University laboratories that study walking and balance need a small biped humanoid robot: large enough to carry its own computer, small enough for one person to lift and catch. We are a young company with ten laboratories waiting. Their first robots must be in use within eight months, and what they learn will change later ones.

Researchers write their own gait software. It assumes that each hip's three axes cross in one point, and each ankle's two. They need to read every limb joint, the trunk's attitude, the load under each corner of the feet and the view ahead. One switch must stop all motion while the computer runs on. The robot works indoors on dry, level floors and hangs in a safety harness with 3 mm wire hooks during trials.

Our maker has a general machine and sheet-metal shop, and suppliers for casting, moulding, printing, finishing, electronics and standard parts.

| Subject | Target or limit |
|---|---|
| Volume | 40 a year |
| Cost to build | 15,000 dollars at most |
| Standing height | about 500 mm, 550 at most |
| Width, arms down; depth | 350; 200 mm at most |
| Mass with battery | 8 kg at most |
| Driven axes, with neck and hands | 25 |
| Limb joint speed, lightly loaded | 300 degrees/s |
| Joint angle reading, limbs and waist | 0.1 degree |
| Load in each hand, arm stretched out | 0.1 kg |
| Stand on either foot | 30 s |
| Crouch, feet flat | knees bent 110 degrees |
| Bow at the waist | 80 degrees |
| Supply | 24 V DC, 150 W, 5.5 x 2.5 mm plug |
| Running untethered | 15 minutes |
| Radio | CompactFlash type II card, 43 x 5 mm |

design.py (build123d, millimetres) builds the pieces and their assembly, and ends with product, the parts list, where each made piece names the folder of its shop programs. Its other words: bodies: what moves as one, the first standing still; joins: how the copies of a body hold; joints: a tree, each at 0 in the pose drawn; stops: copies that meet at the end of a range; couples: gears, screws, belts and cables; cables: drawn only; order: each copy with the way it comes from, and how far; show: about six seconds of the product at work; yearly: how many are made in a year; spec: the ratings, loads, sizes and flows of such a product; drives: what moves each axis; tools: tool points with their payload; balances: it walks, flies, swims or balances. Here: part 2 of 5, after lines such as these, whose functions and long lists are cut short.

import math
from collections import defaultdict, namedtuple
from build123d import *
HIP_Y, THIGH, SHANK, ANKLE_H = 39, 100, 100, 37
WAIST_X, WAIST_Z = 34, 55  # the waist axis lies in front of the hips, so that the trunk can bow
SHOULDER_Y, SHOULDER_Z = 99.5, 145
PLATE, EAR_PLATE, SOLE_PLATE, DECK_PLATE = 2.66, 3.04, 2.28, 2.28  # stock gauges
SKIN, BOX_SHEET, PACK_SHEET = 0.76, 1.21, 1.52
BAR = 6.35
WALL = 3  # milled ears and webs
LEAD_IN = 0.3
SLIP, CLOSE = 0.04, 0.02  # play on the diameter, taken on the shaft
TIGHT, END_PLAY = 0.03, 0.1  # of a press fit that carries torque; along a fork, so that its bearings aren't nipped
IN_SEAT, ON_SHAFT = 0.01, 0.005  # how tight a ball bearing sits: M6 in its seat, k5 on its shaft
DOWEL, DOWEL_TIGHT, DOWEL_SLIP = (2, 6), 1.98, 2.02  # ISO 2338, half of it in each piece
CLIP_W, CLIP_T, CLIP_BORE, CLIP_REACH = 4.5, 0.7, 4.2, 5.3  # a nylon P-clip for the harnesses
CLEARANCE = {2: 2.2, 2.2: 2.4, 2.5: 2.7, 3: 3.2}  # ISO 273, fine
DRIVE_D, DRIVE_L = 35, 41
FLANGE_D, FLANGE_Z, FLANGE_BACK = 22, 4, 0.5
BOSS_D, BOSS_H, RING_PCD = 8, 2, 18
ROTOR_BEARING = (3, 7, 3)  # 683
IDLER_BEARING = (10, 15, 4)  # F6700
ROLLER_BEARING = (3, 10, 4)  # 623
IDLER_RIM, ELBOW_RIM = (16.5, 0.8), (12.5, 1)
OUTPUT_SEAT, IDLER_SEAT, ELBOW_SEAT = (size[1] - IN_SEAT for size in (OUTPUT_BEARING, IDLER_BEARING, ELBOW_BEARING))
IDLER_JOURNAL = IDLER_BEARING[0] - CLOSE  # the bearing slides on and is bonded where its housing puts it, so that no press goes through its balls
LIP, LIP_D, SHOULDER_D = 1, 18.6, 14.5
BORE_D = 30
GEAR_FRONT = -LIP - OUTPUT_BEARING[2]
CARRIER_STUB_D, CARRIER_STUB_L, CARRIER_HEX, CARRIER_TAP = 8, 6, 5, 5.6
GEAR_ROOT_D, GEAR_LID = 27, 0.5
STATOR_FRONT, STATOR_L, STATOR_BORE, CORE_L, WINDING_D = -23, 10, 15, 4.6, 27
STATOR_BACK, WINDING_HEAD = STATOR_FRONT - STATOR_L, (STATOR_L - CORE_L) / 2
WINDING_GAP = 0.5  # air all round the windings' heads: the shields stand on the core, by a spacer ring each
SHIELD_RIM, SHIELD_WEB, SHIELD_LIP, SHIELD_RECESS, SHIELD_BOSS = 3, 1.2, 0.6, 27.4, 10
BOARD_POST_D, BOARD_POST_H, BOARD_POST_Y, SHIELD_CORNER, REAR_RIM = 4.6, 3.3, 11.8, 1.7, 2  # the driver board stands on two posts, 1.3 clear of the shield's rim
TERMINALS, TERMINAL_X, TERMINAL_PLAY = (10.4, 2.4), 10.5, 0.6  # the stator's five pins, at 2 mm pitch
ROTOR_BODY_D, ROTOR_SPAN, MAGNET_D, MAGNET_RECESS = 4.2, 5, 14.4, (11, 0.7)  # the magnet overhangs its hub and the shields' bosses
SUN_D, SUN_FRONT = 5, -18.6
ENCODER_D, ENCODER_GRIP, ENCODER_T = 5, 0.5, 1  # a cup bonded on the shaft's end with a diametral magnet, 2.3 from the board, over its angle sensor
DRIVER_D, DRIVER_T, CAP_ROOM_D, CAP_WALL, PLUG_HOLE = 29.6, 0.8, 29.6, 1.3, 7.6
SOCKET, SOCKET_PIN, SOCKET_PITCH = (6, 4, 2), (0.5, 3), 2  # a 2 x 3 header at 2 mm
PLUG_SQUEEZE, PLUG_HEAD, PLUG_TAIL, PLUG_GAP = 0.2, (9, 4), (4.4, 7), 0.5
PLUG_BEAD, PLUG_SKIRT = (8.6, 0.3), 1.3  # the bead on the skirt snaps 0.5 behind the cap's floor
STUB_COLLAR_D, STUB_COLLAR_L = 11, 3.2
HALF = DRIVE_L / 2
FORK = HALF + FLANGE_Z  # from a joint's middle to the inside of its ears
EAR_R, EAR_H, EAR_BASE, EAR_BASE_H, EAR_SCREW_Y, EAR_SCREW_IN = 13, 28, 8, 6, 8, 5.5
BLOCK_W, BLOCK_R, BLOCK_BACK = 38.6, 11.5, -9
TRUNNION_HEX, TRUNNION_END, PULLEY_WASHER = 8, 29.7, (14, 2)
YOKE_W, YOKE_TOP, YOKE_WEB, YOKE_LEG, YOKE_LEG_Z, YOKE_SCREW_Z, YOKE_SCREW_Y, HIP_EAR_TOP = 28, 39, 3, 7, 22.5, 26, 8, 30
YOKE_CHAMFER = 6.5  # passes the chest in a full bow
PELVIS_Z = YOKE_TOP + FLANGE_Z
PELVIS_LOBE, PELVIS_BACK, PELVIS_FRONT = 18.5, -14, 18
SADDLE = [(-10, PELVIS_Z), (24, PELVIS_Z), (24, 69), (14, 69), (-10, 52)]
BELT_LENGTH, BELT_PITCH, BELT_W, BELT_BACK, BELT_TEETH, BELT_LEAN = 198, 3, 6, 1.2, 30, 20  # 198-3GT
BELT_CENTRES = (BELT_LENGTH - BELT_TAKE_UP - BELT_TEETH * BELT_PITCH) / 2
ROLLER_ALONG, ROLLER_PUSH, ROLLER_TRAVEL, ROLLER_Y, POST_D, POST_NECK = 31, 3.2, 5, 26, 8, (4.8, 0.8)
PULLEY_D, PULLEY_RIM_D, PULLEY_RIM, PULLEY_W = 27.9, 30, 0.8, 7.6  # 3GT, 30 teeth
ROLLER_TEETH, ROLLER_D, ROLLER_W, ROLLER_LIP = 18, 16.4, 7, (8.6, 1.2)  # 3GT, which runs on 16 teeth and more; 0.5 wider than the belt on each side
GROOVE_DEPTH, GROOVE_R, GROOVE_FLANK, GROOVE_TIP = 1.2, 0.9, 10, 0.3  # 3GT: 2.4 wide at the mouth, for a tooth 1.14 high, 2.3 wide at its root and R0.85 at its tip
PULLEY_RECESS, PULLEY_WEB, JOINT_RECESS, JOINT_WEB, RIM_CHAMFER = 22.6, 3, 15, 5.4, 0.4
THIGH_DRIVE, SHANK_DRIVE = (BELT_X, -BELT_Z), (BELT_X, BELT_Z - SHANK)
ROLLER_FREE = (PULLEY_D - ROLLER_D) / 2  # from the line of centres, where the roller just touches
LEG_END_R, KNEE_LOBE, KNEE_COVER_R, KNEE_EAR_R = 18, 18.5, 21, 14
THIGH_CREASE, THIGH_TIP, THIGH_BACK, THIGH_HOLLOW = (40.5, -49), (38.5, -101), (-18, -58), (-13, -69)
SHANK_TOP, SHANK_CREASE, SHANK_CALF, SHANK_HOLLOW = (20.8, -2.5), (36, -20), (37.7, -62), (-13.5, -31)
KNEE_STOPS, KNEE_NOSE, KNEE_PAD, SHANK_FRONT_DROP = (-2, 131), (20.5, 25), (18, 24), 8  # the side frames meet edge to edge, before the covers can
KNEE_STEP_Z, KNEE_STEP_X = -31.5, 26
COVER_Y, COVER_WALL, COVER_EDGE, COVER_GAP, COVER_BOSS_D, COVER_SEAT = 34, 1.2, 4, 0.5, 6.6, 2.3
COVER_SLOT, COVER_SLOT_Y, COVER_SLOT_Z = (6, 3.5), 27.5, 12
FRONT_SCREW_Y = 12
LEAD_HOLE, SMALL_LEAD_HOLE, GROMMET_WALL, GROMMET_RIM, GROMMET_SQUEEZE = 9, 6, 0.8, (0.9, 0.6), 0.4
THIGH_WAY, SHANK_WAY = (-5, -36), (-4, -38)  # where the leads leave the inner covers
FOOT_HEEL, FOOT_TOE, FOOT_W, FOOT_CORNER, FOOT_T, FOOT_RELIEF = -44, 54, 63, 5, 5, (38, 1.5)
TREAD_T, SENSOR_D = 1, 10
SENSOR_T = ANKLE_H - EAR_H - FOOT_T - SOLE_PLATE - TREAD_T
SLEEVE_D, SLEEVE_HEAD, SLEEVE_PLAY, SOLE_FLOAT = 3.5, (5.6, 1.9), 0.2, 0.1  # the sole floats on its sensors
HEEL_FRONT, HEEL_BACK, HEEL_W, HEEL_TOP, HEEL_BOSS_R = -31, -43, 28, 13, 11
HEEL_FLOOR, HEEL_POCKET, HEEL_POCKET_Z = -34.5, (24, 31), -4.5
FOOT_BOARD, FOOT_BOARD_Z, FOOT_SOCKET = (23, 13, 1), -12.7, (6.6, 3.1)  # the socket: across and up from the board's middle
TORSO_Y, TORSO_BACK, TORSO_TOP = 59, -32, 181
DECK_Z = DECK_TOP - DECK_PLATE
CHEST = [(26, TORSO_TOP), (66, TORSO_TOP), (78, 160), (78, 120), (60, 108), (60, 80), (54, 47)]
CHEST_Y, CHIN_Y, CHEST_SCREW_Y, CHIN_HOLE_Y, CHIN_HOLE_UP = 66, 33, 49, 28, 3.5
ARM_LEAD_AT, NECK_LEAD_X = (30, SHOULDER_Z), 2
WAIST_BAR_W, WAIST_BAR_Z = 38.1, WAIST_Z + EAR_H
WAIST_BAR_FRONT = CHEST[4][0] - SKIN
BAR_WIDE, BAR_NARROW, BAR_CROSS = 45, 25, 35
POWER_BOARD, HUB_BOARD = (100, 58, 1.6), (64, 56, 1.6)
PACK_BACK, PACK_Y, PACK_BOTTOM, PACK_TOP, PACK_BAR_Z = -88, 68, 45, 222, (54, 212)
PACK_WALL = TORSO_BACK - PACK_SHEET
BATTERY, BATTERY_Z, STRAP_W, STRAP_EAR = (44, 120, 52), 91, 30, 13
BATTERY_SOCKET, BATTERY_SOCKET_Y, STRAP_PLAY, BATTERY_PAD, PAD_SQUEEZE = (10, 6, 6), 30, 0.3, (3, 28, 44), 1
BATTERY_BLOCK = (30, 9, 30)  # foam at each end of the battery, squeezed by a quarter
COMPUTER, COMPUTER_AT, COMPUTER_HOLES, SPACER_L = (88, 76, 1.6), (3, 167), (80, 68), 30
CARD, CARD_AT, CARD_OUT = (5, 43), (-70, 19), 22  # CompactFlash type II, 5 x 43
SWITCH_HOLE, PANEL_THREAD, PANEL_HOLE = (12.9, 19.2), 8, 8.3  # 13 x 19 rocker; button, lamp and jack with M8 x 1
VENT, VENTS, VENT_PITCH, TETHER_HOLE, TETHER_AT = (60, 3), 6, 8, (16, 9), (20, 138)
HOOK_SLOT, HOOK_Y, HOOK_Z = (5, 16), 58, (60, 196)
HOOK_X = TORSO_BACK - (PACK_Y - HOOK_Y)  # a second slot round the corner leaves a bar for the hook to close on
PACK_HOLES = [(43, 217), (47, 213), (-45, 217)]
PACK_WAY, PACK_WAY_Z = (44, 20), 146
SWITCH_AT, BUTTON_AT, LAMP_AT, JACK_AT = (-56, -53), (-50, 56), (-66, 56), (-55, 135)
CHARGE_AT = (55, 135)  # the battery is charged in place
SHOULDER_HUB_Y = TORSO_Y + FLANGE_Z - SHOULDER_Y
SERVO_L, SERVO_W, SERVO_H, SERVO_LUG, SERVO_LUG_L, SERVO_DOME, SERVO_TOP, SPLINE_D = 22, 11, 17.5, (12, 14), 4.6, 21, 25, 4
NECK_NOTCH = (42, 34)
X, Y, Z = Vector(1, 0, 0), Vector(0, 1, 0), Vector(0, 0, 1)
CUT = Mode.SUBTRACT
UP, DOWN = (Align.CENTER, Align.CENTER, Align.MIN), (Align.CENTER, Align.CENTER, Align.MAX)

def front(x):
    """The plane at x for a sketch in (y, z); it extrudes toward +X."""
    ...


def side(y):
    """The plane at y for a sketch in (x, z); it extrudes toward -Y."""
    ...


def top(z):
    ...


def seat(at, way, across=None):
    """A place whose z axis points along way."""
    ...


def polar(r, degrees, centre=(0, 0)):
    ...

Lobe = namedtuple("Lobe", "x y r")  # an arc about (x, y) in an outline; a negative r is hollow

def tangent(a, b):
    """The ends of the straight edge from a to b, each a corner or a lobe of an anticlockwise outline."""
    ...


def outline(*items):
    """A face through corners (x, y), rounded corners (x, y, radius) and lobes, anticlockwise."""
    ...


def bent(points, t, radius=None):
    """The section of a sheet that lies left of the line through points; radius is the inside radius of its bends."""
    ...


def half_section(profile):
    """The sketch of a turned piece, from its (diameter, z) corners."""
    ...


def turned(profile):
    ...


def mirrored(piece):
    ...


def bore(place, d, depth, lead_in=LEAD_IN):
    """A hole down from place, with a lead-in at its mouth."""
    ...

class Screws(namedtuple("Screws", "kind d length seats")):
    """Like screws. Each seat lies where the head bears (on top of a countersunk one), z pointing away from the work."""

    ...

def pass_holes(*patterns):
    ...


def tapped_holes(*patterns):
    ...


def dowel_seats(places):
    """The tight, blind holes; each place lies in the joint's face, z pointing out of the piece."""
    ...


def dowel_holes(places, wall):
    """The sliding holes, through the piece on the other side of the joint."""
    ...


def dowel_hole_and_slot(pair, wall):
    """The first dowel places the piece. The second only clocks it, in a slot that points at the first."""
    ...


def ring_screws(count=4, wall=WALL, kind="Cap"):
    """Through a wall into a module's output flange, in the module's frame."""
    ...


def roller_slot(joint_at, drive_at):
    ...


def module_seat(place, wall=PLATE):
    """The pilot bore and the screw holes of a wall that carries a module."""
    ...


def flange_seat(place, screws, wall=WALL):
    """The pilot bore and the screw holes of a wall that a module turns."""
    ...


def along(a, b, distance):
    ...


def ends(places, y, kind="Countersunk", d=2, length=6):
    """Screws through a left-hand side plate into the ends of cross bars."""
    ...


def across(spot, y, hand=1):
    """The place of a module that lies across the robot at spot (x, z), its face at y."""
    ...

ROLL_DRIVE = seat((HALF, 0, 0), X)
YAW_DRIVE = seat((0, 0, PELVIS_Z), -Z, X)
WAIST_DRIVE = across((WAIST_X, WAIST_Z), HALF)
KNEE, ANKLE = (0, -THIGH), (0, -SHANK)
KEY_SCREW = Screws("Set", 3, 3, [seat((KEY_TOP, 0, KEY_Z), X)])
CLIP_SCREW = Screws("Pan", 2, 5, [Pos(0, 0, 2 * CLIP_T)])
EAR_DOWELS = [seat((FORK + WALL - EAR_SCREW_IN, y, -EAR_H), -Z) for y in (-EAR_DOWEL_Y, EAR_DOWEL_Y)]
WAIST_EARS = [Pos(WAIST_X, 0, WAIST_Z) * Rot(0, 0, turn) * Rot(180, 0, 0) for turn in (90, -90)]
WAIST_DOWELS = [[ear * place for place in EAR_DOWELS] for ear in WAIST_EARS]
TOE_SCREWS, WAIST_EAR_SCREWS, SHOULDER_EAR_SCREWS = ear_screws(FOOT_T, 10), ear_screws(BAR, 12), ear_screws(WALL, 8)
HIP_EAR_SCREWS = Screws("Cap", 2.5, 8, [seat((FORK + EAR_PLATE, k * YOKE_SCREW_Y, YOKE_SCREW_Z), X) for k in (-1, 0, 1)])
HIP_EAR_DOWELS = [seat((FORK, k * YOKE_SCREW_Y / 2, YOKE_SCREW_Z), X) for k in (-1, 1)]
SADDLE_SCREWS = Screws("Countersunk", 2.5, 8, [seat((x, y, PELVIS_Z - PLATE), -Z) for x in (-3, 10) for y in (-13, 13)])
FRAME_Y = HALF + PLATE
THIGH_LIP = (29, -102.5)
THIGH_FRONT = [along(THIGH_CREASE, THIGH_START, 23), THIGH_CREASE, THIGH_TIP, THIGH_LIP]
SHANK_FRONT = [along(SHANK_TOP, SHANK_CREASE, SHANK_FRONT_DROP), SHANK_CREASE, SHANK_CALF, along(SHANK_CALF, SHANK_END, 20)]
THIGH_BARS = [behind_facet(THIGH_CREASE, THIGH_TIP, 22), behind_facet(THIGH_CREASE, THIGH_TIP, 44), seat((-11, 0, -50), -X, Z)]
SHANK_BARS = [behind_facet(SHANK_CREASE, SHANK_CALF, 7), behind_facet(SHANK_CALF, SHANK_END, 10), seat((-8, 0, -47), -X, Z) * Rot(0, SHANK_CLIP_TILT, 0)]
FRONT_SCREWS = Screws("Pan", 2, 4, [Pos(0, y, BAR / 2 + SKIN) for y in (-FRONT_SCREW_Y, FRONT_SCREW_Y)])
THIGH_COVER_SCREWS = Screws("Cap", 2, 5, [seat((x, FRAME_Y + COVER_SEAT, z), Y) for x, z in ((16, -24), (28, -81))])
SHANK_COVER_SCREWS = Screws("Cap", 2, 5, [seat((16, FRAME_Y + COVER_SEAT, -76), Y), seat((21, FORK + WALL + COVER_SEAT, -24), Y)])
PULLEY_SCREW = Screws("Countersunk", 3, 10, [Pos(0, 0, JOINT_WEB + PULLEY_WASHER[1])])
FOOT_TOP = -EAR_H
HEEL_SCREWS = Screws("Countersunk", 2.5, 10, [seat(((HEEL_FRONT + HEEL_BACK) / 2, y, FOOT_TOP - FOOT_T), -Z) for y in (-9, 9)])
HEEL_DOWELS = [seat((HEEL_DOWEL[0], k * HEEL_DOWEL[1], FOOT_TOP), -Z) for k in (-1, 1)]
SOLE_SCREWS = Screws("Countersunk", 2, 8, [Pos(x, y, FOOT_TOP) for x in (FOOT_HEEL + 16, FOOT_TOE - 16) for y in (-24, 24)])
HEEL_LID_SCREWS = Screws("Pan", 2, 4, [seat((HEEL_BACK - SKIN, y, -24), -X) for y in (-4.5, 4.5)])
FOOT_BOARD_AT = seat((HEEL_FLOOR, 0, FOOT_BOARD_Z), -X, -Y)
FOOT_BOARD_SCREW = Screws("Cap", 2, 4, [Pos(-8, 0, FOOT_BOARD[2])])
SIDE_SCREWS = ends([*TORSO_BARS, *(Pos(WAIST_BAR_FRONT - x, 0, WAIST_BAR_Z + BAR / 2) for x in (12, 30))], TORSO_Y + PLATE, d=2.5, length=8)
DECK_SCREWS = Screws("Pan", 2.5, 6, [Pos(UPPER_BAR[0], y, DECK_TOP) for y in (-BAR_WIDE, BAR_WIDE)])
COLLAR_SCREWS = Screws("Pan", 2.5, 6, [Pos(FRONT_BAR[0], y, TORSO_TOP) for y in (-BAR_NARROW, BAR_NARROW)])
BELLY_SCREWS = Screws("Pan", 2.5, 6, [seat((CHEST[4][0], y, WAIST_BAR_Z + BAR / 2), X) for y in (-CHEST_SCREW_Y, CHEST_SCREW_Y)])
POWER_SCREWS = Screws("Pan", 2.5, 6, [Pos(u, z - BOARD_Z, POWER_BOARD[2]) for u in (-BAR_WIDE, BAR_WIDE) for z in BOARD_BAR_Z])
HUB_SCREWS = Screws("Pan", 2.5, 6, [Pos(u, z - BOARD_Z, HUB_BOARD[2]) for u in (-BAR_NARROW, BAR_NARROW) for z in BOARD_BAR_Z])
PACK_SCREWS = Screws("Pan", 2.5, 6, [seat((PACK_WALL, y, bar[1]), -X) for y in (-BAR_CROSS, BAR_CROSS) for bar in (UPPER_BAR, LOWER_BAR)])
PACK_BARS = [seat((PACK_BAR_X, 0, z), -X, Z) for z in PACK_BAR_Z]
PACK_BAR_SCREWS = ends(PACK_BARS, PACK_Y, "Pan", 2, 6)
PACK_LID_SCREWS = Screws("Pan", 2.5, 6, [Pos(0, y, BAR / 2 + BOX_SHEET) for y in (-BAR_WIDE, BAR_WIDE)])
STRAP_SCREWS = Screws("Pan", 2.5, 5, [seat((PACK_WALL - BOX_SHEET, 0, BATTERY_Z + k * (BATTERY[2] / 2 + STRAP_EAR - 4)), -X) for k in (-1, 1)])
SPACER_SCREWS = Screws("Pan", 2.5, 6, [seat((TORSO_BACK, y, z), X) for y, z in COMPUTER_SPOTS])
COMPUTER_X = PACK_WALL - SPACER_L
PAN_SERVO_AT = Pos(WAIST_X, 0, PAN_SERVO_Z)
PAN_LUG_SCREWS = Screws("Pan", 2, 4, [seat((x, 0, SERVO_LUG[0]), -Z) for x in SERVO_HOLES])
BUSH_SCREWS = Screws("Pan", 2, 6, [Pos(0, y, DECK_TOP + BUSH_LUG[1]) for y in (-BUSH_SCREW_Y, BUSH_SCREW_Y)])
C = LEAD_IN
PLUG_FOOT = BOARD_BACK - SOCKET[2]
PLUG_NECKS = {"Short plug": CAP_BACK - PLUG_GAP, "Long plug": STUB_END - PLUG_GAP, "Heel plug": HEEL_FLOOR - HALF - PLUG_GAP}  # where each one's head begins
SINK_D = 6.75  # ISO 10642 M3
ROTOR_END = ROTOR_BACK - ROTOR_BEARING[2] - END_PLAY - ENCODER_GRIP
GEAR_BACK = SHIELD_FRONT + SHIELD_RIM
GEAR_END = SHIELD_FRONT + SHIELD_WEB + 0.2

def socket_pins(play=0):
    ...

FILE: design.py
def make_plug(name):
    """Moulded on a lead. Its skirt goes over the header, and the skirt's bead snaps behind the cap's floor and takes the lead's pull.

    Its head stands outside for the fingers, with the lead leaving toward -x; the heel's lead leaves along the axis."""
    length, barrel, (bead, land) = PLUG_FOOT - PLUG_NECKS[name], PLUG_HOLE + PLUG_SQUEEZE, PLUG_BEAD
    with BuildPart() as plug:
        revolve(half_section([(0, -PLUG_SKIRT), (PLUG_HOLE, -PLUG_SKIRT), (bead, -land), (bead, 0), (barrel, 0), (barrel, length), (0, length)]), Axis.Z)
        with BuildSketch(top(length)):
            if name == "Heel plug":
                Circle(PLUG_HEAD[0] / 2)
            else:
                add(outline(Lobe(0, 0, PLUG_HEAD[0] / 2), (-PLUG_TAIL[1], PLUG_TAIL[0] / 2), (-PLUG_TAIL[1], -PLUG_TAIL[0] / 2)))
        extrude(amount=PLUG_HEAD[1])
        Box(SOCKET[0] + END_PLAY, SOCKET[1] + END_PLAY, PLUG_SKIRT, align=DOWN, mode=CUT)
        extrude(socket_pins(SLIP), amount=SOCKET_PIN[1] + END_PLAY, mode=CUT)
    return plug.part


def tube(outside, inside, z0, z1):
    return turned([(inside, z0), (outside, z0), (outside, z1), (inside, z1)])


def make_stator():
    """A laminated core with the windings' heads at both ends; the pins of its three phases and its thermistor stand in a block."""
    core_front, core_back = STATOR_FRONT - WINDING_HEAD, STATOR_BACK + WINDING_HEAD
    with BuildPart() as stator:
        revolve(half_section([
            (STATOR_BORE + 2, STATOR_FRONT), (WINDING_D, STATOR_FRONT), (WINDING_D, core_front), (BORE_D - SLIP, core_front), (BORE_D - SLIP, core_back),
            (WINDING_D, core_back), (WINDING_D, STATOR_BACK), (STATOR_BORE + 2, STATOR_BACK), (STATOR_BORE, core_back), (STATOR_BORE, core_front),
        ]), Axis.Z)
        with BuildSketch(top(STATOR_BACK)):
            with Locations((TERMINAL_X, 0)):
                SlotOverall(*TERMINALS, rotation=90)
        extrude(amount=-WINDING_GAP - BOARD_POST_H)
    return stator.part


def make_rotor():
    (d, depth), hole, back, face = MAGNET_RECESS, ROTOR_BODY_D + SLIP, STATOR_BACK + WINDING_HEAD, STATOR_FRONT - WINDING_HEAD
    return turned([(hole, back + depth), (d, back + depth), (d, back), (MAGNET_D, back), (MAGNET_D, face), (d, face), (d, face - depth), (hole, face - depth)])


def make_encoder_magnet():
    mouth, end = ROTOR_END + ENCODER_GRIP, ROTOR_END - ENCODER_T
    return turned([(0, ROTOR_END), (ROTOR_BEARING[0] + SLIP, ROTOR_END), (ROTOR_BEARING[0] + SLIP, mouth), (ENCODER_D, mouth), (ENCODER_D, end), (0, end)])


def make_ring_gear():
    """The reducer's housing, with a blind hole for the set screw that keys it."""
    nose = SHIELD_RECESS - 0.2
    with BuildPart() as ring:
        revolve(half_section([
            (LIP_D, GEAR_FRONT), (BORE_D - SLIP, GEAR_FRONT), (BORE_D - SLIP, GEAR_BACK), (nose, GEAR_BACK), (nose, GEAR_END), (GEAR_ROOT_D - 2, GEAR_END),
            (GEAR_ROOT_D - 2, GEAR_BACK + 1), (GEAR_ROOT_D, GEAR_BACK + 1), (GEAR_ROOT_D, GEAR_FRONT - GEAR_LID), (LIP_D, GEAR_FRONT - GEAR_LID),
        ]), Axis.Z)
        bore(KEY_SCREW.seats[0], KEY_SCREW.d + 0.1, KEY_SCREW.length, 0)
    return ring.part


def make_planet_carrier():
    """The three planet stages as one drum, with the last carrier's stub and tapped hexagon, which is pressed into the output shaft."""
    # Faces 1.5, 2 and 4.5 wide. The last stage has a sun of 24 teeth of module 0.3 and four planets: 69 N each at 4.5 N m, 930 MPa on the flanks
    face, step = GEAR_FRONT - GEAR_LID - 0.2, GEAR_BACK + 1.2
    with BuildPart() as carrier:
        revolve(half_section([
            (0, GEAR_FRONT + CARRIER_STUB_L), (CARRIER_STUB_D - CLOSE, GEAR_FRONT + CARRIER_STUB_L), (CARRIER_STUB_D - CLOSE, GEAR_FRONT), (SHOULDER_D, GEAR_FRONT), (SHOULDER_D, face),
            (GEAR_ROOT_D - 0.2, face), (GEAR_ROOT_D - 0.2, step), (GEAR_ROOT_D - 2.2, step), (GEAR_ROOT_D - 2.2, GEAR_END), (SUN_D + 0.2, GEAR_END), (SUN_D + 0.2, SUN_FRONT + 0.3), (0, SUN_FRONT + 0.3),
        ]), Axis.Z)
        with BuildSketch(top(GEAR_FRONT + CARRIER_STUB_L)):
            RegularPolygon((CARRIER_HEX + TIGHT) / 2, 6, major_radius=False)
        extrude(amount=FLANGE_Z - GEAR_FRONT - CARRIER_STUB_L)
        bore(Pos(0, 0, FLANGE_Z), 3, CARRIER_TAP, 0)
    return carrier.part


def make_sun_gear():
    return tube(SUN_D, ROTOR_BEARING[0] + SLIP, GEAR_END, SUN_FRONT)


def grommet(hole, length):
    """A split rubber sleeve round a lead; its rim lies on z = 0."""
    inside, rim = hole - 2 * GROMMET_WALL, hole + 2 * GROMMET_RIM[0]
    return turned([(inside, -length), (hole + GROMMET_SQUEEZE, -length), (hole + GROMMET_SQUEEZE, 0), (rim, 0), (rim, GROMMET_RIM[1]), (inside, GROMMET_RIM[1])])


def make_plate_grommet():
    return grommet(LEAD_HOLE, WALL)


def make_small_grommet():
    return grommet(SMALL_LEAD_HOLE, 2)


def make_cable_clip():
    """Its screw stands on the z axis, and the cable runs along y."""
    r = CLIP_BORE / 2 + CLIP_T
    with BuildPart() as clip:
        with BuildSketch(side(CLIP_W / 2)):
            with Locations((-CLIP_W / 2, 0)):
                Rectangle(CLIP_W / 2 + CLIP_REACH, 2 * CLIP_T, align=Align.MIN)
            with Locations((CLIP_REACH, r)):
                Circle(r)
                Circle(CLIP_BORE / 2, mode=CUT)
        extrude(amount=CLIP_W)
        pass_holes(CLIP_SCREW)
    return clip.part


def make_dowel():
    d, length = DOWEL
    return turned([(0, 0), (d - 0.4, 0), (d, 0.2), (d, length - 0.2), (d - 0.4, length), (0, length)])


def make_inner_ring(size):
    d, outside, width = size
    return tube(d + (outside - d) * 0.33, d, 0, width)


def make_outer_ring(size, rim=None):
    """With its balls and shields; a flange lies at z = 0."""
    d, outside, width = size
    inside = d + (outside - d) * 0.33 + 0.1
    skin = [(rim[0], 0), (rim[0], rim[1]), (outside, rim[1])] if rim else [(outside, 0)]
    race = outside - (outside - d) * 0.3
    return turned([(inside, 0.2), (race, 0.2), (race, 0), *skin, (outside, width), (race, width), (race, width - 0.2), (inside, width - 0.2)])


# ================================================================ ears, hips and pelvis
def ear_blank():
    with BuildPart() as ear:
        with BuildSketch(front(FORK)):
            add(outline((-EAR_R, -EAR_H), (EAR_R, -EAR_H), Lobe(0, 0, EAR_R)))
        extrude(amount=WALL)
        with BuildSketch(top(-EAR_H)):
            with Locations((FORK + WALL - EAR_BASE / 2, 0)):
                Rectangle(EAR_BASE, 2 * EAR_R)
        extrude(amount=EAR_BASE_H)
        tapped_holes(WAIST_EAR_SCREWS)
        dowel_seats(EAR_DOWELS)
    return ear.part


def make_drive_ear():
    """On an output flange: the toe ears and the waist's."""
    blank = ear_blank()
    with BuildPart() as ear:
        add(blank)
        flange_seat(ROLL_DRIVE, ring_screws(8))
    return ear.part


def make_idler_ear():
    blank = ear_blank()
    with BuildPart() as ear:
        add(blank)
        bore(seat((FORK, 0, 0), -X), IDLER_SEAT, WALL)
    return ear.part


TRUNNION_SEAT = (HALF - IDLER_RIM[1], HALF - IDLER_RIM[1] + IDLER_BEARING[2] - 0.1)
TRUNNION_SHOULDERS = {1: TRUNNION_SEAT[0], -1: TRUNNION_SEAT[0] - END_PLAY}  # the pulley's side locates the joint


def make_cross_block(allowance=0):
    """Holds a roll module and carries the pitch trunnions; turned over for the right leg. allowance: what the mill leaves on their radius, before their lead-ins are ground."""
    with BuildPart() as block:
        with BuildSketch(front(BLOCK_BACK)):
            RectangleRounded(BLOCK_W, BLOCK_W, BLOCK_R)
        extrude(amount=HALF + PLATE - BLOCK_BACK)
        for hand, shoulder in TRUNNION_SHOULDERS.items():
            with Locations(across((0, 0), DRIVE_D / 2, hand)):
                Cylinder(STUB_COLLAR_D / 2, shoulder - DRIVE_D / 2, align=UP)
                Cylinder(IDLER_JOURNAL / 2 + allowance, TRUNNION_SEAT[1] - DRIVE_D / 2, align=UP)
        if not allowance:
            chamfer([edge for k in (0, -1) for edge in block.faces().sort_by(Axis.Y)[k].edges()], LEAD_IN)
        with BuildSketch(side(TRUNNION_END)):
            RegularPolygon((TRUNNION_HEX + TIGHT) / 2, 6, major_radius=False)
        extrude(amount=TRUNNION_END - TRUNNION_SEAT[1])
        bore(seat((BLOCK_BACK, 0, 0), -X), DRIVE_D + 0.1, HALF - BLOCK_BACK)
        module_seat(ROLL_DRIVE)
        tapped_holes(PULLEY_SCREW.at(across((0, 0), FORK)))
    return block.part


def make_hip_yoke():
    web, out = YOKE_TOP - YOKE_WEB, FORK + WALL
    with BuildPart() as yoke:
        with BuildSketch(side(YOKE_W / 2)):
            add(outline(
                (-out, -YOKE_W / 2), (-FORK, -YOKE_W / 2), (-FORK, web, 5), (FORK - YOKE_LEG, web, 5), (FORK - YOKE_LEG, YOKE_LEG_Z), (FORK, YOKE_LEG_Z),
                (FORK, HIP_EAR_TOP + 0.2), (out, HIP_EAR_TOP + 0.2), (out, YOKE_TOP - YOKE_CHAMFER), (out - YOKE_CHAMFER, YOKE_TOP), (-out, YOKE_TOP, 3),
            ))
        extrude(amount=YOKE_W)
        with BuildSketch(front(-out)):
            add(outline((YOKE_W / 2, YOKE_TOP), (-YOKE_W / 2, YOKE_TOP), Lobe(0, 0, YOKE_W / 2)))
        extrude(amount=2 * out, mode=Mode.INTERSECT)
        bore(seat((-FORK, 0, 0), X), IDLER_SEAT, WALL)
        flange_seat(YAW_DRIVE, ring_screws())
        tapped_holes(HIP_EAR_SCREWS._replace(length=10))
        dowel_seats(HIP_EAR_DOWELS)
    return yoke.part


def make_hip_ear():
    with BuildPart() as ear:
        with BuildSketch(front(FORK)):
            add(outline((YOKE_W / 2, HIP_EAR_TOP, 1), (-YOKE_W / 2, HIP_EAR_TOP, 1), Lobe(0, 0, YOKE_W / 2)))
        extrude(amount=EAR_PLATE)
        flange_seat(ROLL_DRIVE, ring_screws(8, EAR_PLATE), EAR_PLATE)
        bore(seat((FORK + EAR_PLATE, 0, 0), X), BOSS_D, 1.5, 1.5)
        pass_holes(HIP_EAR_SCREWS)
        dowel_hole_and_slot(HIP_EAR_DOWELS, EAR_PLATE)
    return ear.part


def make_pelvis_plate():
    with BuildPart() as plate:
        with BuildSketch(top(PELVIS_Z - PLATE)):
            add(outline(Lobe(0, -HIP_Y, PELVIS_LOBE), (PELVIS_FRONT, 0), Lobe(0, HIP_Y, PELVIS_LOBE), (PELVIS_BACK, 0, 60)))
        extrude(amount=PLATE)
        for hand in (1, -1):
            module_seat(Pos(0, hand * HIP_Y, 0) * YAW_DRIVE)
        pass_holes(SADDLE_SCREWS)
    return plate.part


def make_waist_saddle():
    """Cradles the waist module on the pelvis plate."""
    with BuildPart() as saddle:
        with BuildSketch(side(HALF)):
            add(outline(*SADDLE))
            with Locations((WAIST_X, WAIST_Z)):
                Circle(DRIVE_D / 2 + 0.1, mode=CUT)
        extrude(amount=DRIVE_L)
        with BuildSketch(side(HALF + PLATE)):
            add(outline((SADDLE[3][0] - 4, PELVIS_Z), (PELVIS_FRONT + 2, PELVIS_Z), (PELVIS_FRONT + 6, PELVIS_Z - PLATE), (WAIST_X + 13, PELVIS_Z - PLATE), Lobe(WAIST_X, WAIST_Z, PELVIS_LOBE), SADDLE[3], along(SADDLE[3], SADDLE[4], 4.9)))
        extrude(amount=PLATE)
        module_seat(WAIST_DRIVE)
        tapped_holes(SADDLE_SCREWS)
    return saddle.part


# ================================================================ legs
LIP_ANGLE = math.degrees(math.atan2(THIGH_LIP[1] - KNEE[1], THIGH_LIP[0]))  # the thigh's lower edge points at the knee's axis


def knee_stops():
    """The corners of the shank's nose, which lies on the thigh's lower edge when the knee is straight, and of its pad, which lies on the thigh's rear edge when it is folded."""
    nose = [polar(r, LIP_ANGLE + KNEE_STOPS[0]) for r in KNEE_NOSE[::-1]]
    hollow, foot = (p - Vector(*KNEE) for p in tangent(THIGH_HOLLOW, Lobe(*KNEE, KNEE_LOBE)))
    pad = [tuple((foot + (hollow - foot).normalized() * s).rotate(Axis.Z, KNEE_STOPS[1]))[:2] for s in KNEE_PAD]
    return nose, pad


def thigh_plate(outer):
    """The outer plate carries both modules; the inner one steadies the knee module's end."""
    hand = 1 if outer else -1
    with BuildPart() as plate:
        with BuildSketch(side(FRAME_Y if outer else -HALF)):
            add(outline(
                Lobe(0, 0, LEG_END_R), (*THIGH_BACK, 12), (*THIGH_HOLLOW, 10), Lobe(*KNEE, KNEE_LOBE), (*polar(KNEE_LOBE + 0.5, LIP_ANGLE, KNEE), 1),
                (*THIGH_LIP, 2), (*THIGH_TIP, 2), (*THIGH_CREASE, 2),
            ))
            if not outer:
                with Locations(THIGH_DRIVE, THIGH_WAY):
                    Circle(LEAD_HOLE / 2, mode=CUT)
        extrude(amount=PLATE)
        bore(across((0, 0), HALF, hand) * Rot(180, 0, 0), IDLER_SEAT, PLATE)
        if outer:
            module_seat(across(THIGH_DRIVE, HALF))
            module_seat(across(KNEE, HALF))
            extrude(roller_slot((0, 0), THIGH_DRIVE), amount=-PLATE, mode=CUT)
        else:
            bore(across(KNEE, HALF, hand) * Rot(180, 0, 0), STUB_COLLAR_D, PLATE)
        pass_holes(ends(THIGH_BARS, FRAME_Y).handed(hand))
        tapped_holes(THIGH_COVER_SCREWS.handed(hand))
    return plate.part


def shank_frame(outer):
    """Steps outward at the knee to pass the thigh's plate."""
    hand = 1 if outer else -1
    level = lambda y0, y1: side(y1 if outer else -y0)
    nose, pad = knee_stops()
    web = outline(
        (SHANK_HOLLOW[0], SHANK_HOLLOW[1] - 0.3, 2), Lobe(0, -SHANK, LEG_END_R), (*SHANK_CALF, 2), (*SHANK_CREASE, 2), (*along(SHANK_TOP, SHANK_CREASE, SHANK_FRONT_DROP - 1.5), 2),
        *nose, Lobe(0, 0, -KNEE_LOBE - 1.2), *pad,
    )
    ear = outline(Lobe(0, 0, KNEE_EAR_R), (-10, KNEE_STEP_Z, 2), (KNEE_STEP_X, KNEE_STEP_Z, 2), (KNEE_STEP_X, -16, 6))
    with BuildPart() as frame:
        with BuildSketch(level(HALF, FRAME_Y)):
            add(web)
            if not outer:
                with Locations(SHANK_DRIVE, SHANK_WAY):
                    Circle(LEAD_HOLE / 2, mode=CUT)
        extrude(amount=PLATE)
        with BuildSketch(level(FRAME_Y, FORK)):
            add(web)
            add(ear, mode=Mode.INTERSECT)
        extrude(amount=FORK - FRAME_Y)
        with BuildSketch(level(FORK, FORK + WALL)):
            add(ear)
        extrude(amount=WALL)
        bore(across(ANKLE, HALF, hand) * Rot(180, 0, 0), IDLER_SEAT, PLATE)
        if outer:
            module_seat(across(SHANK_DRIVE, HALF))
            extrude(roller_slot(ANKLE, SHANK_DRIVE), amount=-PLATE, mode=CUT)
            flange_seat(across((0, 0), HALF), ring_screws(8))
        else:
            bore(across((0, 0), FORK, hand) * Rot(180, 0, 0), IDLER_SEAT, WALL)
        pass_holes(ends(SHANK_BARS, FRAME_Y).handed(hand))
        tapped_holes(SHANK_COVER_SCREWS._replace(length=10).handed(hand))
    return frame.part


def make_left_thigh_outer_plate():
    return thigh_plate(True)


def make_left_thigh_inner_plate():
    return thigh_plate(False)


def make_right_thigh_outer_plate():
    return mirrored(thigh_plate(True))


def make_right_thigh_inner_plate():
    return mirrored(thigh_plate(False))


def make_left_shank_outer_frame():
    return shank_frame(True)


def make_left_shank_inner_frame():
    return shank_frame(False)


def make_right_shank_outer_frame():
    return mirrored(shank_frame(True))


def make_right_shank_inner_frame():
    return mirrored(shank_frame(False))


def cross_bar(length, d, screw_length, through, square=()):
    """A square bar along y, tapped at both ends, through z at each of through and through x at each of square."""
    with BuildPart() as bar:
        Box(BAR, length, BAR)
        tapped_holes(Screws("Pan", d, screw_length, [seat((0, hand * length / 2, 0), Y * hand) for hand in (1, -1)]))
        size = 2 if length == DRIVE_L else 2.5
        tapped_holes(Screws("Pan", size, BAR, [Pos(0, hand * y, BAR / 2) for y in through for hand in (1, -1)] + [seat((BAR / 2, hand * y, 0), X) for y in square for hand in (1, -1)]))
    return bar.part


def make_leg_bar():
    return cross_bar(DRIVE_L, 2, 3.5, [FRONT_SCREW_Y])


def leg_front(points, bars):
    with BuildPart() as sheet:
        with BuildSketch(side(FRAME_Y)):
            add(bent(points, SKIN))
        extrude(amount=2 * FRAME_Y)
        pass_holes(FRONT_SCREWS.at(*bars[:2]))
    return sheet.part


def make_thigh_front():
    return leg_front(THIGH_FRONT, THIGH_BARS)


def make_shank_front():
    return leg_front(SHANK_FRONT, SHANK_BARS)


def leg_cover(shape, rim, screws, slot=False):
    """A shallow shell with a rounded edge, over the belt on the outside of a leg and over the leads on the inside."""
    with BuildPart() as room:
        with BuildSketch(side(COVER_Y - COVER_WALL)):
            add(shape)
            offset(amount=-COVER_WALL)
        extrude(amount=COVER_Y - rim)
        fillet(room.faces().sort_by(Axis.Y)[-1].edges(), COVER_EDGE - COVER_WALL)
    with BuildPart() as cover:
        with BuildSketch(side(COVER_Y)):
            add(shape)
        extrude(amount=COVER_Y - rim)
        fillet(cover.faces().sort_by(Axis.Y)[-1].edges(), COVER_EDGE)
        add(room.part, mode=CUT)
        for place in screws.seats:
            with Locations(place * Pos(0, 0, -COVER_SEAT)):
                Cylinder(COVER_BOSS_D / 2, COVER_Y - COVER_WALL / 2 - place.position.Y + COVER_SEAT, align=UP)
            with Locations(place):
                Cylinder(2.1, COVER_Y, align=UP, mode=CUT)
        pass_holes(screws)
        if slot:
            with BuildSketch(front(0)):
                with Locations((COVER_SLOT_Y, COVER_SLOT_Z)):
                    RectangleRounded(*COVER_SLOT, 0.8)
            extrude(amount=2 * LEG_END_R, mode=CUT)
    return cover.part


def make_left_thigh_cover():
    shape = outline(
        Lobe(0, 0, LEG_END_R), (*THIGH_BACK, 12), (*THIGH_HOLLOW, 7), Lobe(*KNEE, -KNEE_COVER_R - 2), (KNEE_COVER_R + 4, THIGH_TIP[1], 5.5), (*THIGH_TIP, 5.5), (*THIGH_CREASE, 20),
    )
    return leg_cover(shape, FRAME_Y, THIGH_COVER_SCREWS, slot=True)


def make_left_shank_cover():
    shape = outline(Lobe(0, 0, KNEE_COVER_R), (*SHANK_HOLLOW, 80), Lobe(0, -SHANK, LEG_END_R), (*SHANK_CALF, 45), (*SHANK_CREASE, 30))
    return leg_cover(shape, FRAME_Y + COVER_GAP, SHANK_COVER_SCREWS)


def make_right_thigh_cover():
    return mirrored(make_left_thigh_cover())


def make_right_shank_cover():
    return mirrored(make_left_shank_cover())


def pulley_section(d, teeth):
    """Round-bottomed grooves with sloping flanks and rounded lips; the first lies toward +x."""
    mouth = polar(2 * GROOVE_DEPTH, GROOVE_FLANK, polar(GROOVE_R, 90 + GROOVE_FLANK))
    with BuildSketch() as section:
        Circle(d / 2)
        with PolarLocations(d / 2 - GROOVE_DEPTH + GROOVE_R, teeth):
            add(outline(Lobe(0, 0, GROOVE_R), (mouth[0], -mouth[1]), mouth), mode=CUT)
        fillet([corner for corner in section.vertices() if abs(Vector(corner).length - d / 2) < 0.001], GROOVE_TIP)
    return section.sketch


def pulley_grooves(d, teeth, z):
    """The sketch of what the cutter takes away."""
    section = pulley_section(d, teeth)
    with BuildSketch(top(z)) as grooves:
        Circle(d / 2 + GROOVE_DEPTH)
        add(section, mode=CUT)
    return grooves.sketch

DRIVE_PULLEY_PROFILE = [
    (BOSS_D + 2 * C, 0), (PULLEY_RIM_D, 0), (PULLEY_RIM_D, PULLEY_RIM), (PULLEY_D, PULLEY_RIM), (PULLEY_D, PULLEY_W - PULLEY_RIM - 0.1),
    (PULLEY_RECESS, PULLEY_W - PULLEY_RIM - 0.1), (PULLEY_RECESS, PULLEY_WEB), (BOSS_D, PULLEY_WEB), (BOSS_D, C),
]
JOINT_NOSE = HALF - IDLER_RIM[1] + IDLER_BEARING[2] - FORK
JOINT_PULLEY_PROFILE = [
    (IDLER_BEARING[0] + 0.2, JOINT_NOSE), (STUB_COLLAR_D + 0.6, JOINT_NOSE), (STUB_COLLAR_D + 0.6, PULLEY_RIM - 0.4), (PULLEY_D, PULLEY_RIM - 0.4), (PULLEY_D, PULLEY_W - PULLEY_RIM), (PULLEY_RIM_D, PULLEY_W - PULLEY_RIM),
    (PULLEY_RIM_D, PULLEY_W - RIM_CHAMFER), (PULLEY_RIM_D - 2 * RIM_CHAMFER, PULLEY_W), (JOINT_RECESS, PULLEY_W), (JOINT_RECESS, JOINT_WEB), (TRUNNION_HEX, JOINT_WEB),
    (TRUNNION_HEX, 0.2), (IDLER_BEARING[0] + 0.2, JOINT_NOSE + 0.2),
]
WASHER_PROFILE = [(CLEARANCE[3], 0), (PULLEY_WASHER[0], 0), PULLEY_WASHER, (SINK_D, PULLEY_WASHER[1]), (CLEARANCE[3], PULLEY_WASHER[1] - (SINK_D - CLEARANCE[3]) / 2)]


def make_drive_pulley():
    """z = 0 lies on the output flange; its rim guides the belt's inner edge."""
    with BuildPart() as pulley:
        revolve(half_section(DRIVE_PULLEY_PROFILE), Axis.Z)
        extrude(pulley_grooves(PULLEY_D, BELT_TEETH, PULLEY_RIM), amount=PULLEY_W - PULLEY_RIM, mode=CUT)
        pass_holes(ring_screws().at(Pos(0, 0, -FLANGE_Z)))
    return pulley.part


def make_joint_pulley():
    """Pressed on a cross block's hexagon; its rim guides the belt's outer edge."""
    with BuildPart() as pulley:
        revolve(half_section(JOINT_PULLEY_PROFILE), Axis.Z)
        extrude(pulley_grooves(PULLEY_D, BELT_TEETH, 0), amount=PULLEY_W - PULLEY_RIM, mode=CUT)
        with BuildSketch(top(JOINT_NOSE)):
            RegularPolygon(TRUNNION_HEX / 2, 6, major_radius=False)
        extrude(amount=JOINT_WEB - JOINT_NOSE, mode=CUT)
    return pulley.part


def make_pulley_washer():
    """Thick enough to draw the pulley home against its bearing."""
    return turned(WASHER_PROFILE)


def make_belt():
    """The joint's pulley lies at the origin, the drive's along +x, the roller toward +y."""
    # The belt has 66 teeth that lie in the pulleys' grooves; it is drawn to their root
    with BuildPart() as belt:
        with BuildSketch():
            for out, mode in ((BELT_BACK, Mode.ADD), (0, CUT)):
                r = PULLEY_D / 2 + out
                add(outline(Lobe(0, 0, r), Lobe(BELT_CENTRES, 0, r), Lobe(ROLLER_ALONG, ROLLER_FREE + ROLLER_PUSH, ROLLER_D / 2 + out)), mode=mode)
        extrude(amount=BELT_W)
    return belt.part


POST_H = ROLLER_Y - FRAME_Y
POST_PROFILE = [(CLEARANCE[3], 0), (POST_D, 0), (POST_D, POST_H - POST_NECK[1]), (POST_NECK[0], POST_H - POST_NECK[1]), (POST_NECK[0], POST_H), (CLEARANCE[3], POST_H)]


def make_roller_post():
    """Stands over the slot and bears on the inner ring of the belt's roller."""
    return turned(POST_PROFILE)


ROLLER_SEAT, ROLLER_FACE = ROLLER_BEARING[1] - IN_SEAT, ROLLER_W - ROLLER_LIP[1]
ROLLER_PROFILE = [
    (ROLLER_LIP[0], -ROLLER_LIP[1]), (ROLLER_D, -ROLLER_LIP[1]), (ROLLER_D, ROLLER_FACE), (ROLLER_SEAT + 2 * C, ROLLER_FACE), (ROLLER_SEAT, ROLLER_FACE - C), (ROLLER_SEAT, 0), (ROLLER_LIP[0], 0),
]


def make_roller():
    """A toothed idler inside the belt, which so bends one way only; its bearing lies on the lip at z = 0."""
    with BuildPart() as roller:
        revolve(half_section(ROLLER_PROFILE), Axis.Z)
        extrude(pulley_grooves(ROLLER_D, ROLLER_TEETH, -ROLLER_LIP[1]), amount=ROLLER_W, mode=CUT)
    return roller.part


def make_roller_washer():
    return tube(7, CLEARANCE[3], 0, 0.5)


def nut(across_flats, d, height):
    with BuildPart() as blank:
        with BuildSketch():
            RegularPolygon(across_flats / 2, 6, major_radius=False)
            Circle(d / 2, mode=CUT)
        extrude(amount=height)
    return blank.part


def make_roller_nut():
    return nut(5.5, 3, 2.4)


# ================================================================ feet
def foot_outline(inset=0):
    with BuildSketch() as shape:
        with Locations(((FOOT_HEEL + FOOT_TOE) / 2, 0)):
            RectangleRounded(FOOT_TOE - FOOT_HEEL - 2 * inset, FOOT_W - 2 * inset, FOOT_CORNER - inset)
    return shape.sketch


SENSOR_WAY = (HEEL_BACK + 4.5, 0)


def make_foot_plate():
    with BuildPart() as plate:
        extrude(top(FOOT_TOP) * foot_outline(), amount=-FOOT_T)
        with Locations((0, 0, FOOT_TOP)):
            Box(FOOT_RELIEF[0], FOOT_W, FOOT_RELIEF[1], align=DOWN, mode=CUT)
        with BuildSketch(top(FOOT_TOP - FOOT_T)):  # room for the sensors' leads
            RectangleRounded(32, 44, 6)
            with Locations((HEEL_BACK / 2 - 5, 0)):
                SlotOverall(31, 8)
        extrude(amount=1.5, mode=CUT)
        bore(Pos(*SENSOR_WAY, FOOT_TOP), 3.2, FOOT_T, 0)
        for place in SOLE_SCREWS.seats:
            bore(place, SLEEVE_D + SLEEVE_PLAY, FOOT_T, 0)
            bore(place, SLEEVE_HEAD[0] + 2 * SLEEVE_PLAY, SLEEVE_HEAD[1] + SOLE_FLOAT, 0)
        pass_holes(TOE_SCREWS, HEEL_SCREWS)
        dowel_holes([*EAR_DOWELS, *HEEL_DOWELS], FOOT_T)
    return plate.part


SLEEVE_L, SLEEVE_SINK = FOOT_T + SENSOR_T, 4.5  # ISO 10642 M2
SLEEVE_PROFILE = [
    (CLEARANCE[2], -SLEEVE_L), (SLEEVE_D, -SLEEVE_L), (SLEEVE_D, -SLEEVE_HEAD[1]), (SLEEVE_HEAD[0], -SLEEVE_HEAD[1]), (SLEEVE_HEAD[0], 0), (SLEEVE_SINK, 0), (CLEARANCE[2], (CLEARANCE[2] - SLEEVE_SINK) / 2),
]


def make_sole_sleeve():
    """Screwed tight to the sole, it slides in the foot plate, so that all the weight goes through the sensors."""
    return turned(SLEEVE_PROFILE)


def make_sole_plate():
    with BuildPart() as sole:
        extrude(top(TREAD_T - ANKLE_H) * foot_outline(), amount=SOLE_PLATE)
        tapped_holes(SOLE_SCREWS)
    return sole.part


def make_tread():
    with BuildPart() as tread:
        extrude(top(-ANKLE_H) * foot_outline(0.5), amount=TREAD_T)
    return tread.part


def make_force_sensor():
    with BuildPart() as sensor:
        Cylinder(SENSOR_D / 2, SENSOR_T, align=UP)
    return sensor.part


def make_heel_post():
    """Carries the ankle's idler bearing and houses the sole's sensor board."""
    with BuildPart() as post:
        with BuildSketch(front(HEEL_BACK)):
            add(outline((-HEEL_W / 2, FOOT_TOP), (HEEL_W / 2, FOOT_TOP), (HEEL_W / 2, HEEL_TOP, 1.5), (-HEEL_W / 2, HEEL_TOP, 1.5)))
        extrude(amount=HEEL_FRONT - HEEL_BACK)
        with BuildSketch(front(HEEL_FRONT)):
            Circle(HEEL_BOSS_R)
        extrude(amount=-FORK - HEEL_FRONT)
        with BuildSketch(front(HEEL_BACK)):
            with Locations((0, HEEL_POCKET_Z)):
                RectangleRounded(*HEEL_POCKET, 2.6)
        extrude(amount=HEEL_FLOOR - HEEL_BACK, mode=CUT)
        bore(seat((-FORK, 0, 0), X), IDLER_SEAT, IDLER_BEARING[2])
        bore(seat((-FORK, 0, 0), X), STUB_COLLAR_D + 1, -FORK - HEEL_FLOOR - WALL, 0)
        bore(seat((HEEL_FLOOR, 0, 0), -X), LEAD_HOLE, WALL, 0)
        bore(seat((*SENSOR_WAY, FOOT_TOP), -Z), 3.2, 9, 0)
        tapped_holes(HEEL_SCREWS, HEEL_LID_SCREWS, FOOT_BOARD_SCREW.at(FOOT_BOARD_AT))
        dowel_seats(HEEL_DOWELS)
    return post.part


def make_heel_lid():
    with BuildPart() as lid:
        with BuildSketch(front(HEEL_BACK - SKIN)):
            with Locations((0, (HEEL_TOP + FOOT_TOP) / 2 + 0.1)):
                RectangleRounded(HEEL_W, HEEL_TOP - FOOT_TOP - 0.2, 1.5)
            Circle(SMALL_LEAD_HOLE / 2, mode=CUT)  # the foot's one lead enters on the roll axis
        extrude(amount=SKIN)
        pass_holes(HEEL_LID_SCREWS)
    return lid.part


def bare_board(size, screws, corner):
    with BuildPart() as board:
        with BuildSketch():
            RectangleRounded(size[0], size[1], corner)
        extrude(amount=size[2])
        pass_holes(screws)
    return board.part


def make_foot_board():
    return bare_board(FOOT_BOARD, FOOT_BOARD_SCREW, 2.5)


# ================================================================ torso
def make_left_torso_side():
    inset = SKIN + 0.4
    with BuildPart() as plate:
        with BuildSketch(side(TORSO_Y + PLATE)):
            add(outline(
                (TORSO_BACK, DECK_Z, 1), (TORSO_BACK, 112, 3), (8, 104, 10), (22, WAIST_BAR_Z - 1, 4), (CHEST[5][0] - inset, WAIST_BAR_Z - 1, 2), (CHEST[4][0] - inset, CHEST[4][1] + 0.7, 3),
                (CHEST[3][0] - inset, CHEST[3][1] + 0.7, 2), (CHEST[2][0] - inset, CHEST[2][1] - 0.3, 2), (CHEST[1][0] - 0.2, DECK_Z, 2),
            ))
            with Locations(ARM_LEAD_AT):
                Circle(LEAD_HOLE / 2, mode=CUT)
        extrude(amount=PLATE)
        module_seat(across((0, SHOULDER_Z), TORSO_Y))
        pass_holes(SIDE_SCREWS)
    return plate.part


def make_right_torso_side():
    return mirrored(make_left_torso_side())


def make_waist_bar():
    with BuildPart() as bar:
        with Locations((WAIST_BAR_FRONT - WAIST_BAR_W / 2, 0, WAIST_BAR_Z)):
            Box(WAIST_BAR_W, 2 * TORSO_Y, BAR, align=UP)
        pass_holes(WAIST_EAR_SCREWS.at(*WAIST_EARS))
        for pair in WAIST_DOWELS:
            dowel_hole_and_slot(pair, BAR)
        last = SIDE_SCREWS._replace(seats=SIDE_SCREWS.seats[-2:])
        tapped_holes(last, last.handed(-1), BELLY_SCREWS)
    return bar.part


def make_torso_bar():
    return cross_bar(2 * TORSO_Y, 2.5, 5.5, [BAR_WIDE, BAR_NARROW], [BAR_CROSS])


def make_deck():
    with BuildPart() as deck:
        with BuildSketch(top(DECK_Z)):
            with Locations(((TORSO_BACK + CHEST[1][0] - 2) / 2, 0)):
                RectangleRounded(CHEST[1][0] - 2 - TORSO_BACK, 2 * (TORSO_Y + PLATE), 1)
            with Locations((WAIST_X + (SERVO_W - SERVO_L) / 2, 0)):
                Rectangle(SERVO_L + 0.3, SERVO_W + 0.4, mode=CUT)
            with Locations((NECK_LEAD_X, 0)):
                Circle(LEAD_HOLE / 2, mode=CUT)
        extrude(amount=DECK_PLATE)
        pass_holes(DECK_SCREWS, COLLAR_SCREWS)
        tapped_holes(PAN_LUG_SCREWS.at(PAN_SERVO_AT), BUSH_SCREWS.at(Pos(WAIST_X, 0, 0)))
    return deck.part


def make_chest_cover():
    belly = TORSO_Y + PLATE
    edge = [(CHIN_Y, CHEST[6][1] - 1), (belly, CHEST[5][1] - 1.5), (belly, CHEST[4][1] + 1.5), (CHEST_Y, CHEST[3][1] - 1.5), (CHEST_Y, TORSO_TOP + 1)]
    with BuildPart() as cover:
        with BuildSketch(side(CHEST_Y)):
            add(bent(CHEST[::-1], SKIN))
        extrude(amount=2 * CHEST_Y)
        with BuildSketch(front(0)):
            add(outline(*edge, *[(-y, z) for y, z in edge[::-1]]))
        extrude(amount=100, mode=Mode.INTERSECT)
        with BuildSketch(top(DECK_Z)):
            with Locations((CHEST[0][0], 0)):
                RectangleRounded(*NECK_NOTCH, 3)
        extrude(amount=5, mode=CUT)
        pass_holes(COLLAR_SCREWS, BELLY_SCREWS)
        x, z = along(CHEST[6], CHEST[5], CHIN_HOLE_UP)
        for hand in (1, -1):
            bore(seat((x, hand * CHIN_HOLE_Y, z), Y.cross(Vector(CHEST[5][0] - x, 0, CHEST[5][1] - z))), CLEARANCE[2.5], SKIN, 0)
    return cover.part


def make_power_board():
    return bare_board(POWER_BOARD, POWER_SCREWS, 2)


def make_hub_board():
    blank = bare_board(HUB_BOARD, HUB_SCREWS, 2)
    with BuildPart() as hub:
        add(blank)
        with Locations((0, 0, HUB_BOARD[2])):
            with GridLocations(14, 1, 4, 1):
                Box(9, 9, 1, align=UP)
            with GridLocations(1, 28, 1, 2):
                Box(56, 6, 6, align=UP)
    return hub.part


PACK_FRAME = [(PACK_BACK + BOX_SHEET, -PACK_Y), (TORSO_BACK, -PACK_Y), (TORSO_BACK, PACK_Y), (PACK_BACK + BOX_SHEET, PACK_Y)]
PACK_LID = [(TORSO_BACK + 2, PACK_TOP), (PACK_BACK, PACK_TOP), (PACK_BACK, PACK_BOTTOM), (TORSO_BACK, PACK_BOTTOM)]
STRAP_X = PACK_WALL - BATTERY[0] - BATTERY_PAD[0] + PAD_SQUEEZE
STRAP_HALF = [(PACK_WALL, BATTERY[2] / 2 + STRAP_EAR), (PACK_WALL, BATTERY[2] / 2 + STRAP_PLAY), (STRAP_X, BATTERY[2] / 2 + STRAP_PLAY)]
STRAP = [(x, BATTERY_Z - z) for x, z in STRAP_HALF] + [(x, BATTERY_Z + z) for x, z in STRAP_HALF[::-1]]
CLINCH_HOLE = 4.2  # self-clinching nut M2.5


def make_backpack_frame():
    low, high = PACK_BOTTOM + BOX_SHEET, PACK_TOP - BOX_SHEET
    with BuildPart() as frame:
        with BuildSketch(top(low)):
            add(bent(PACK_FRAME, PACK_SHEET))
        extrude(amount=high - low)
        with BuildSketch(side(PACK_Y)):
            add(outline((PACK_FRAME[0][0], low, 2), (TORSO_BACK, low), (TORSO_BACK, high), (PACK_FRAME[0][0], high, 2)))
        extrude(amount=2 * PACK_Y, mode=Mode.INTERSECT)
        with BuildSketch(front(PACK_WALL)):
            with Locations(*[(hand * HOOK_Y, z) for hand in (1, -1) for z in HOOK_Z]):
                RectangleRounded(*HOOK_SLOT, 2)
            with Locations((0, PACK_WAY_Z)):
                SlotOverall(*PACK_WAY)
            with Locations(*PACK_HOLES):
                Circle(CLEARANCE[2.5] / 2)
        extrude(amount=PACK_SHEET, mode=CUT)
        with BuildSketch(side(PACK_Y)):
            with Locations(*[(HOOK_X, z) for z in HOOK_Z]):
                RectangleRounded(*HOOK_SLOT, 2)
        extrude(amount=2 * PACK_Y, mode=CUT)
        for place in STRAP_SCREWS.seats:
            bore(place, CLINCH_HOLE, 4, 0)
        pass_holes(PACK_SCREWS, SPACER_SCREWS, PACK_BAR_SCREWS, PACK_BAR_SCREWS.handed(-1))
    return frame.part


def make_backpack_lid():
    with BuildPart() as lid:
        with BuildSketch(side(PACK_Y)):
            add(bent(PACK_LID, BOX_SHEET))
        extrude(amount=2 * PACK_Y)
        with BuildSketch(top(PACK_TOP - BOX_SHEET)):
            with Locations(SWITCH_AT):
                Rectangle(*SWITCH_HOLE)
            with Locations(CARD_AT):
                RectangleRounded(CARD[0] + 1, CARD[1] + 1, 1)
            with Locations(BUTTON_AT, LAMP_AT):
                Circle(PANEL_HOLE / 2)
        extrude(amount=BOX_SHEET, mode=CUT)
        with BuildSketch(front(PACK_BACK)):  # vents and the tether's sockets
            with Locations((0, COMPUTER_AT[1])):
                with GridLocations(1, VENT_PITCH, 1, VENTS):
                    SlotOverall(*VENT)
            with Locations(JACK_AT, CHARGE_AT):
                Circle(PANEL_HOLE / 2)
            with Locations(TETHER_AT):
                RectangleRounded(*TETHER_HOLE, 1)
        extrude(amount=BOX_SHEET, mode=CUT)
        pass_holes(PACK_LID_SCREWS.at(*PACK_BARS))
    return lid.part


def make_backpack_bar():
    return cross_bar(2 * (PACK_Y - PACK_SHEET), 2, 4.5, [BAR_WIDE])


def make_battery_strap():
    with BuildPart() as strap:
        with BuildSketch(side(STRAP_W / 2)):
            add(bent(STRAP, BOX_SHEET))
        extrude(amount=STRAP_W)
        pass_holes(STRAP_SCREWS)
    return strap.part


def make_battery():
    with BuildPart() as battery:
        Box(*BATTERY)
        fillet(battery.edges().filter_by(Axis.Y), 6)
        with Locations(*[(0, hand * BATTERY_SOCKET_Y, BATTERY[2] / 2) for hand in (1, -1)]):
            Box(*BATTERY_SOCKET, align=UP)
    return battery.part


def make_battery_pad():
    with BuildPart() as pad:
        Box(*BATTERY_PAD)
    return pad.part


def make_battery_block():
    with BuildPart() as block:
        Box(*BATTERY_BLOCK)
    return block.part


def make_computer():
    """Its parts face the backpack's lid, with the card's socket along its upper edge."""
    holes = Screws("Pan", 2.5, 6, [Pos(i * COMPUTER_HOLES[0] / 2, k * COMPUTER_HOLES[1] / 2, COMPUTER[2]) for i in (-1, 1) for k in (-1, 1)])
    blank = bare_board(COMPUTER, holes, 1)
    u, height = COMPUTER_AT[0] - CARD_AT[1], COMPUTER_X - CARD_AT[0]
    with BuildPart() as computer:
        add(blank)
        with Locations((20, 0, COMPUTER[2])):
            Box(28, 34, 12, align=UP)
        with Locations((-17, -29, COMPUTER[2])):
            Box(15, 8, 18, align=UP)
        with Locations((u, 20, COMPUTER[2])):
            Box(CARD[1] - 6, 20, height + CARD[0] / 2 + 1 - COMPUTER[2], align=UP)
        with Locations((u, 30, height)):
            Box(CARD[1], 24, CARD[0] - CLOSE, mode=CUT)
    return computer.part


CARD_FOOT = COMPUTER_AT[1] + 18


def make_radio_card():
    with BuildPart() as card:
        Box(*CARD, PACK_TOP + CARD_OUT - CARD_FOOT, align=UP)
        with Locations((0, 0, PACK_TOP + 1 - CARD_FOOT)):
            Box(CARD[0] + 4, CARD[1], CARD_OUT - 1, align=UP)
        fillet(card.edges().filter_by(Axis.X).group_by(Axis.Z)[-1], 3)
    return card.part


def make_spacer():
    return nut(5, 2.5, SPACER_L)


def make_clinch_nut():
    return turned([(2.5, -0.9), (CLINCH_HOLE, -0.9), (CLINCH_HOLE, 0), (6.3, 0), (6.3, 1.5), (2.5, 1.5)])


def make_rocker_switch():
    with BuildPart() as switch:
        Box(21, 15, 2, align=UP)
        Box(19, 12.7, 11, align=DOWN)
        Box(7.8, 4.8, 17.1, align=DOWN)
        with BuildSketch(side(5)):
            Polygon((-8.3, 2), (8.3, 2), (8.3, 5.1), (-8.3, 3.1), align=None)
        extrude(amount=10)
    return switch.part


def panel_part(body_d, length, face):
    """A threaded body behind a bezel that lies on z = 0."""
    return turned([(0, -length), (body_d, -length), (body_d, -PANEL_THREAD), (PANEL_THREAD, -PANEL_THREAD), (PANEL_THREAD, 0), (10, 0), *face])


def make_push_button():
    return panel_part(6.5, 16, [(10, 1.5), (6, 1.5), (6, 3.5), (0, 3.5)])


def make_lamp():
    return panel_part(5, 10, [(10, 1), (5, 1.5), (3, 3), (0, 3)])


def make_jack():
    return panel_part(6.5, 13, [(10, 2), (5.6, 2), (5.6, -7), (2.5, -7), (2.5, 0), (0, 0)])


def make_charge_socket():
    return panel_part(6.5, 13, [(10, 2), (6.4, 2), (6.4, -5), (0, -5)])


def make_panel_nut():
    return nut(13, PANEL_THREAD, 4)


# ================================================================ arms
PITCH_DRIVE = across((0, 0), SHOULDER_HUB_Y - FLANGE_Z)
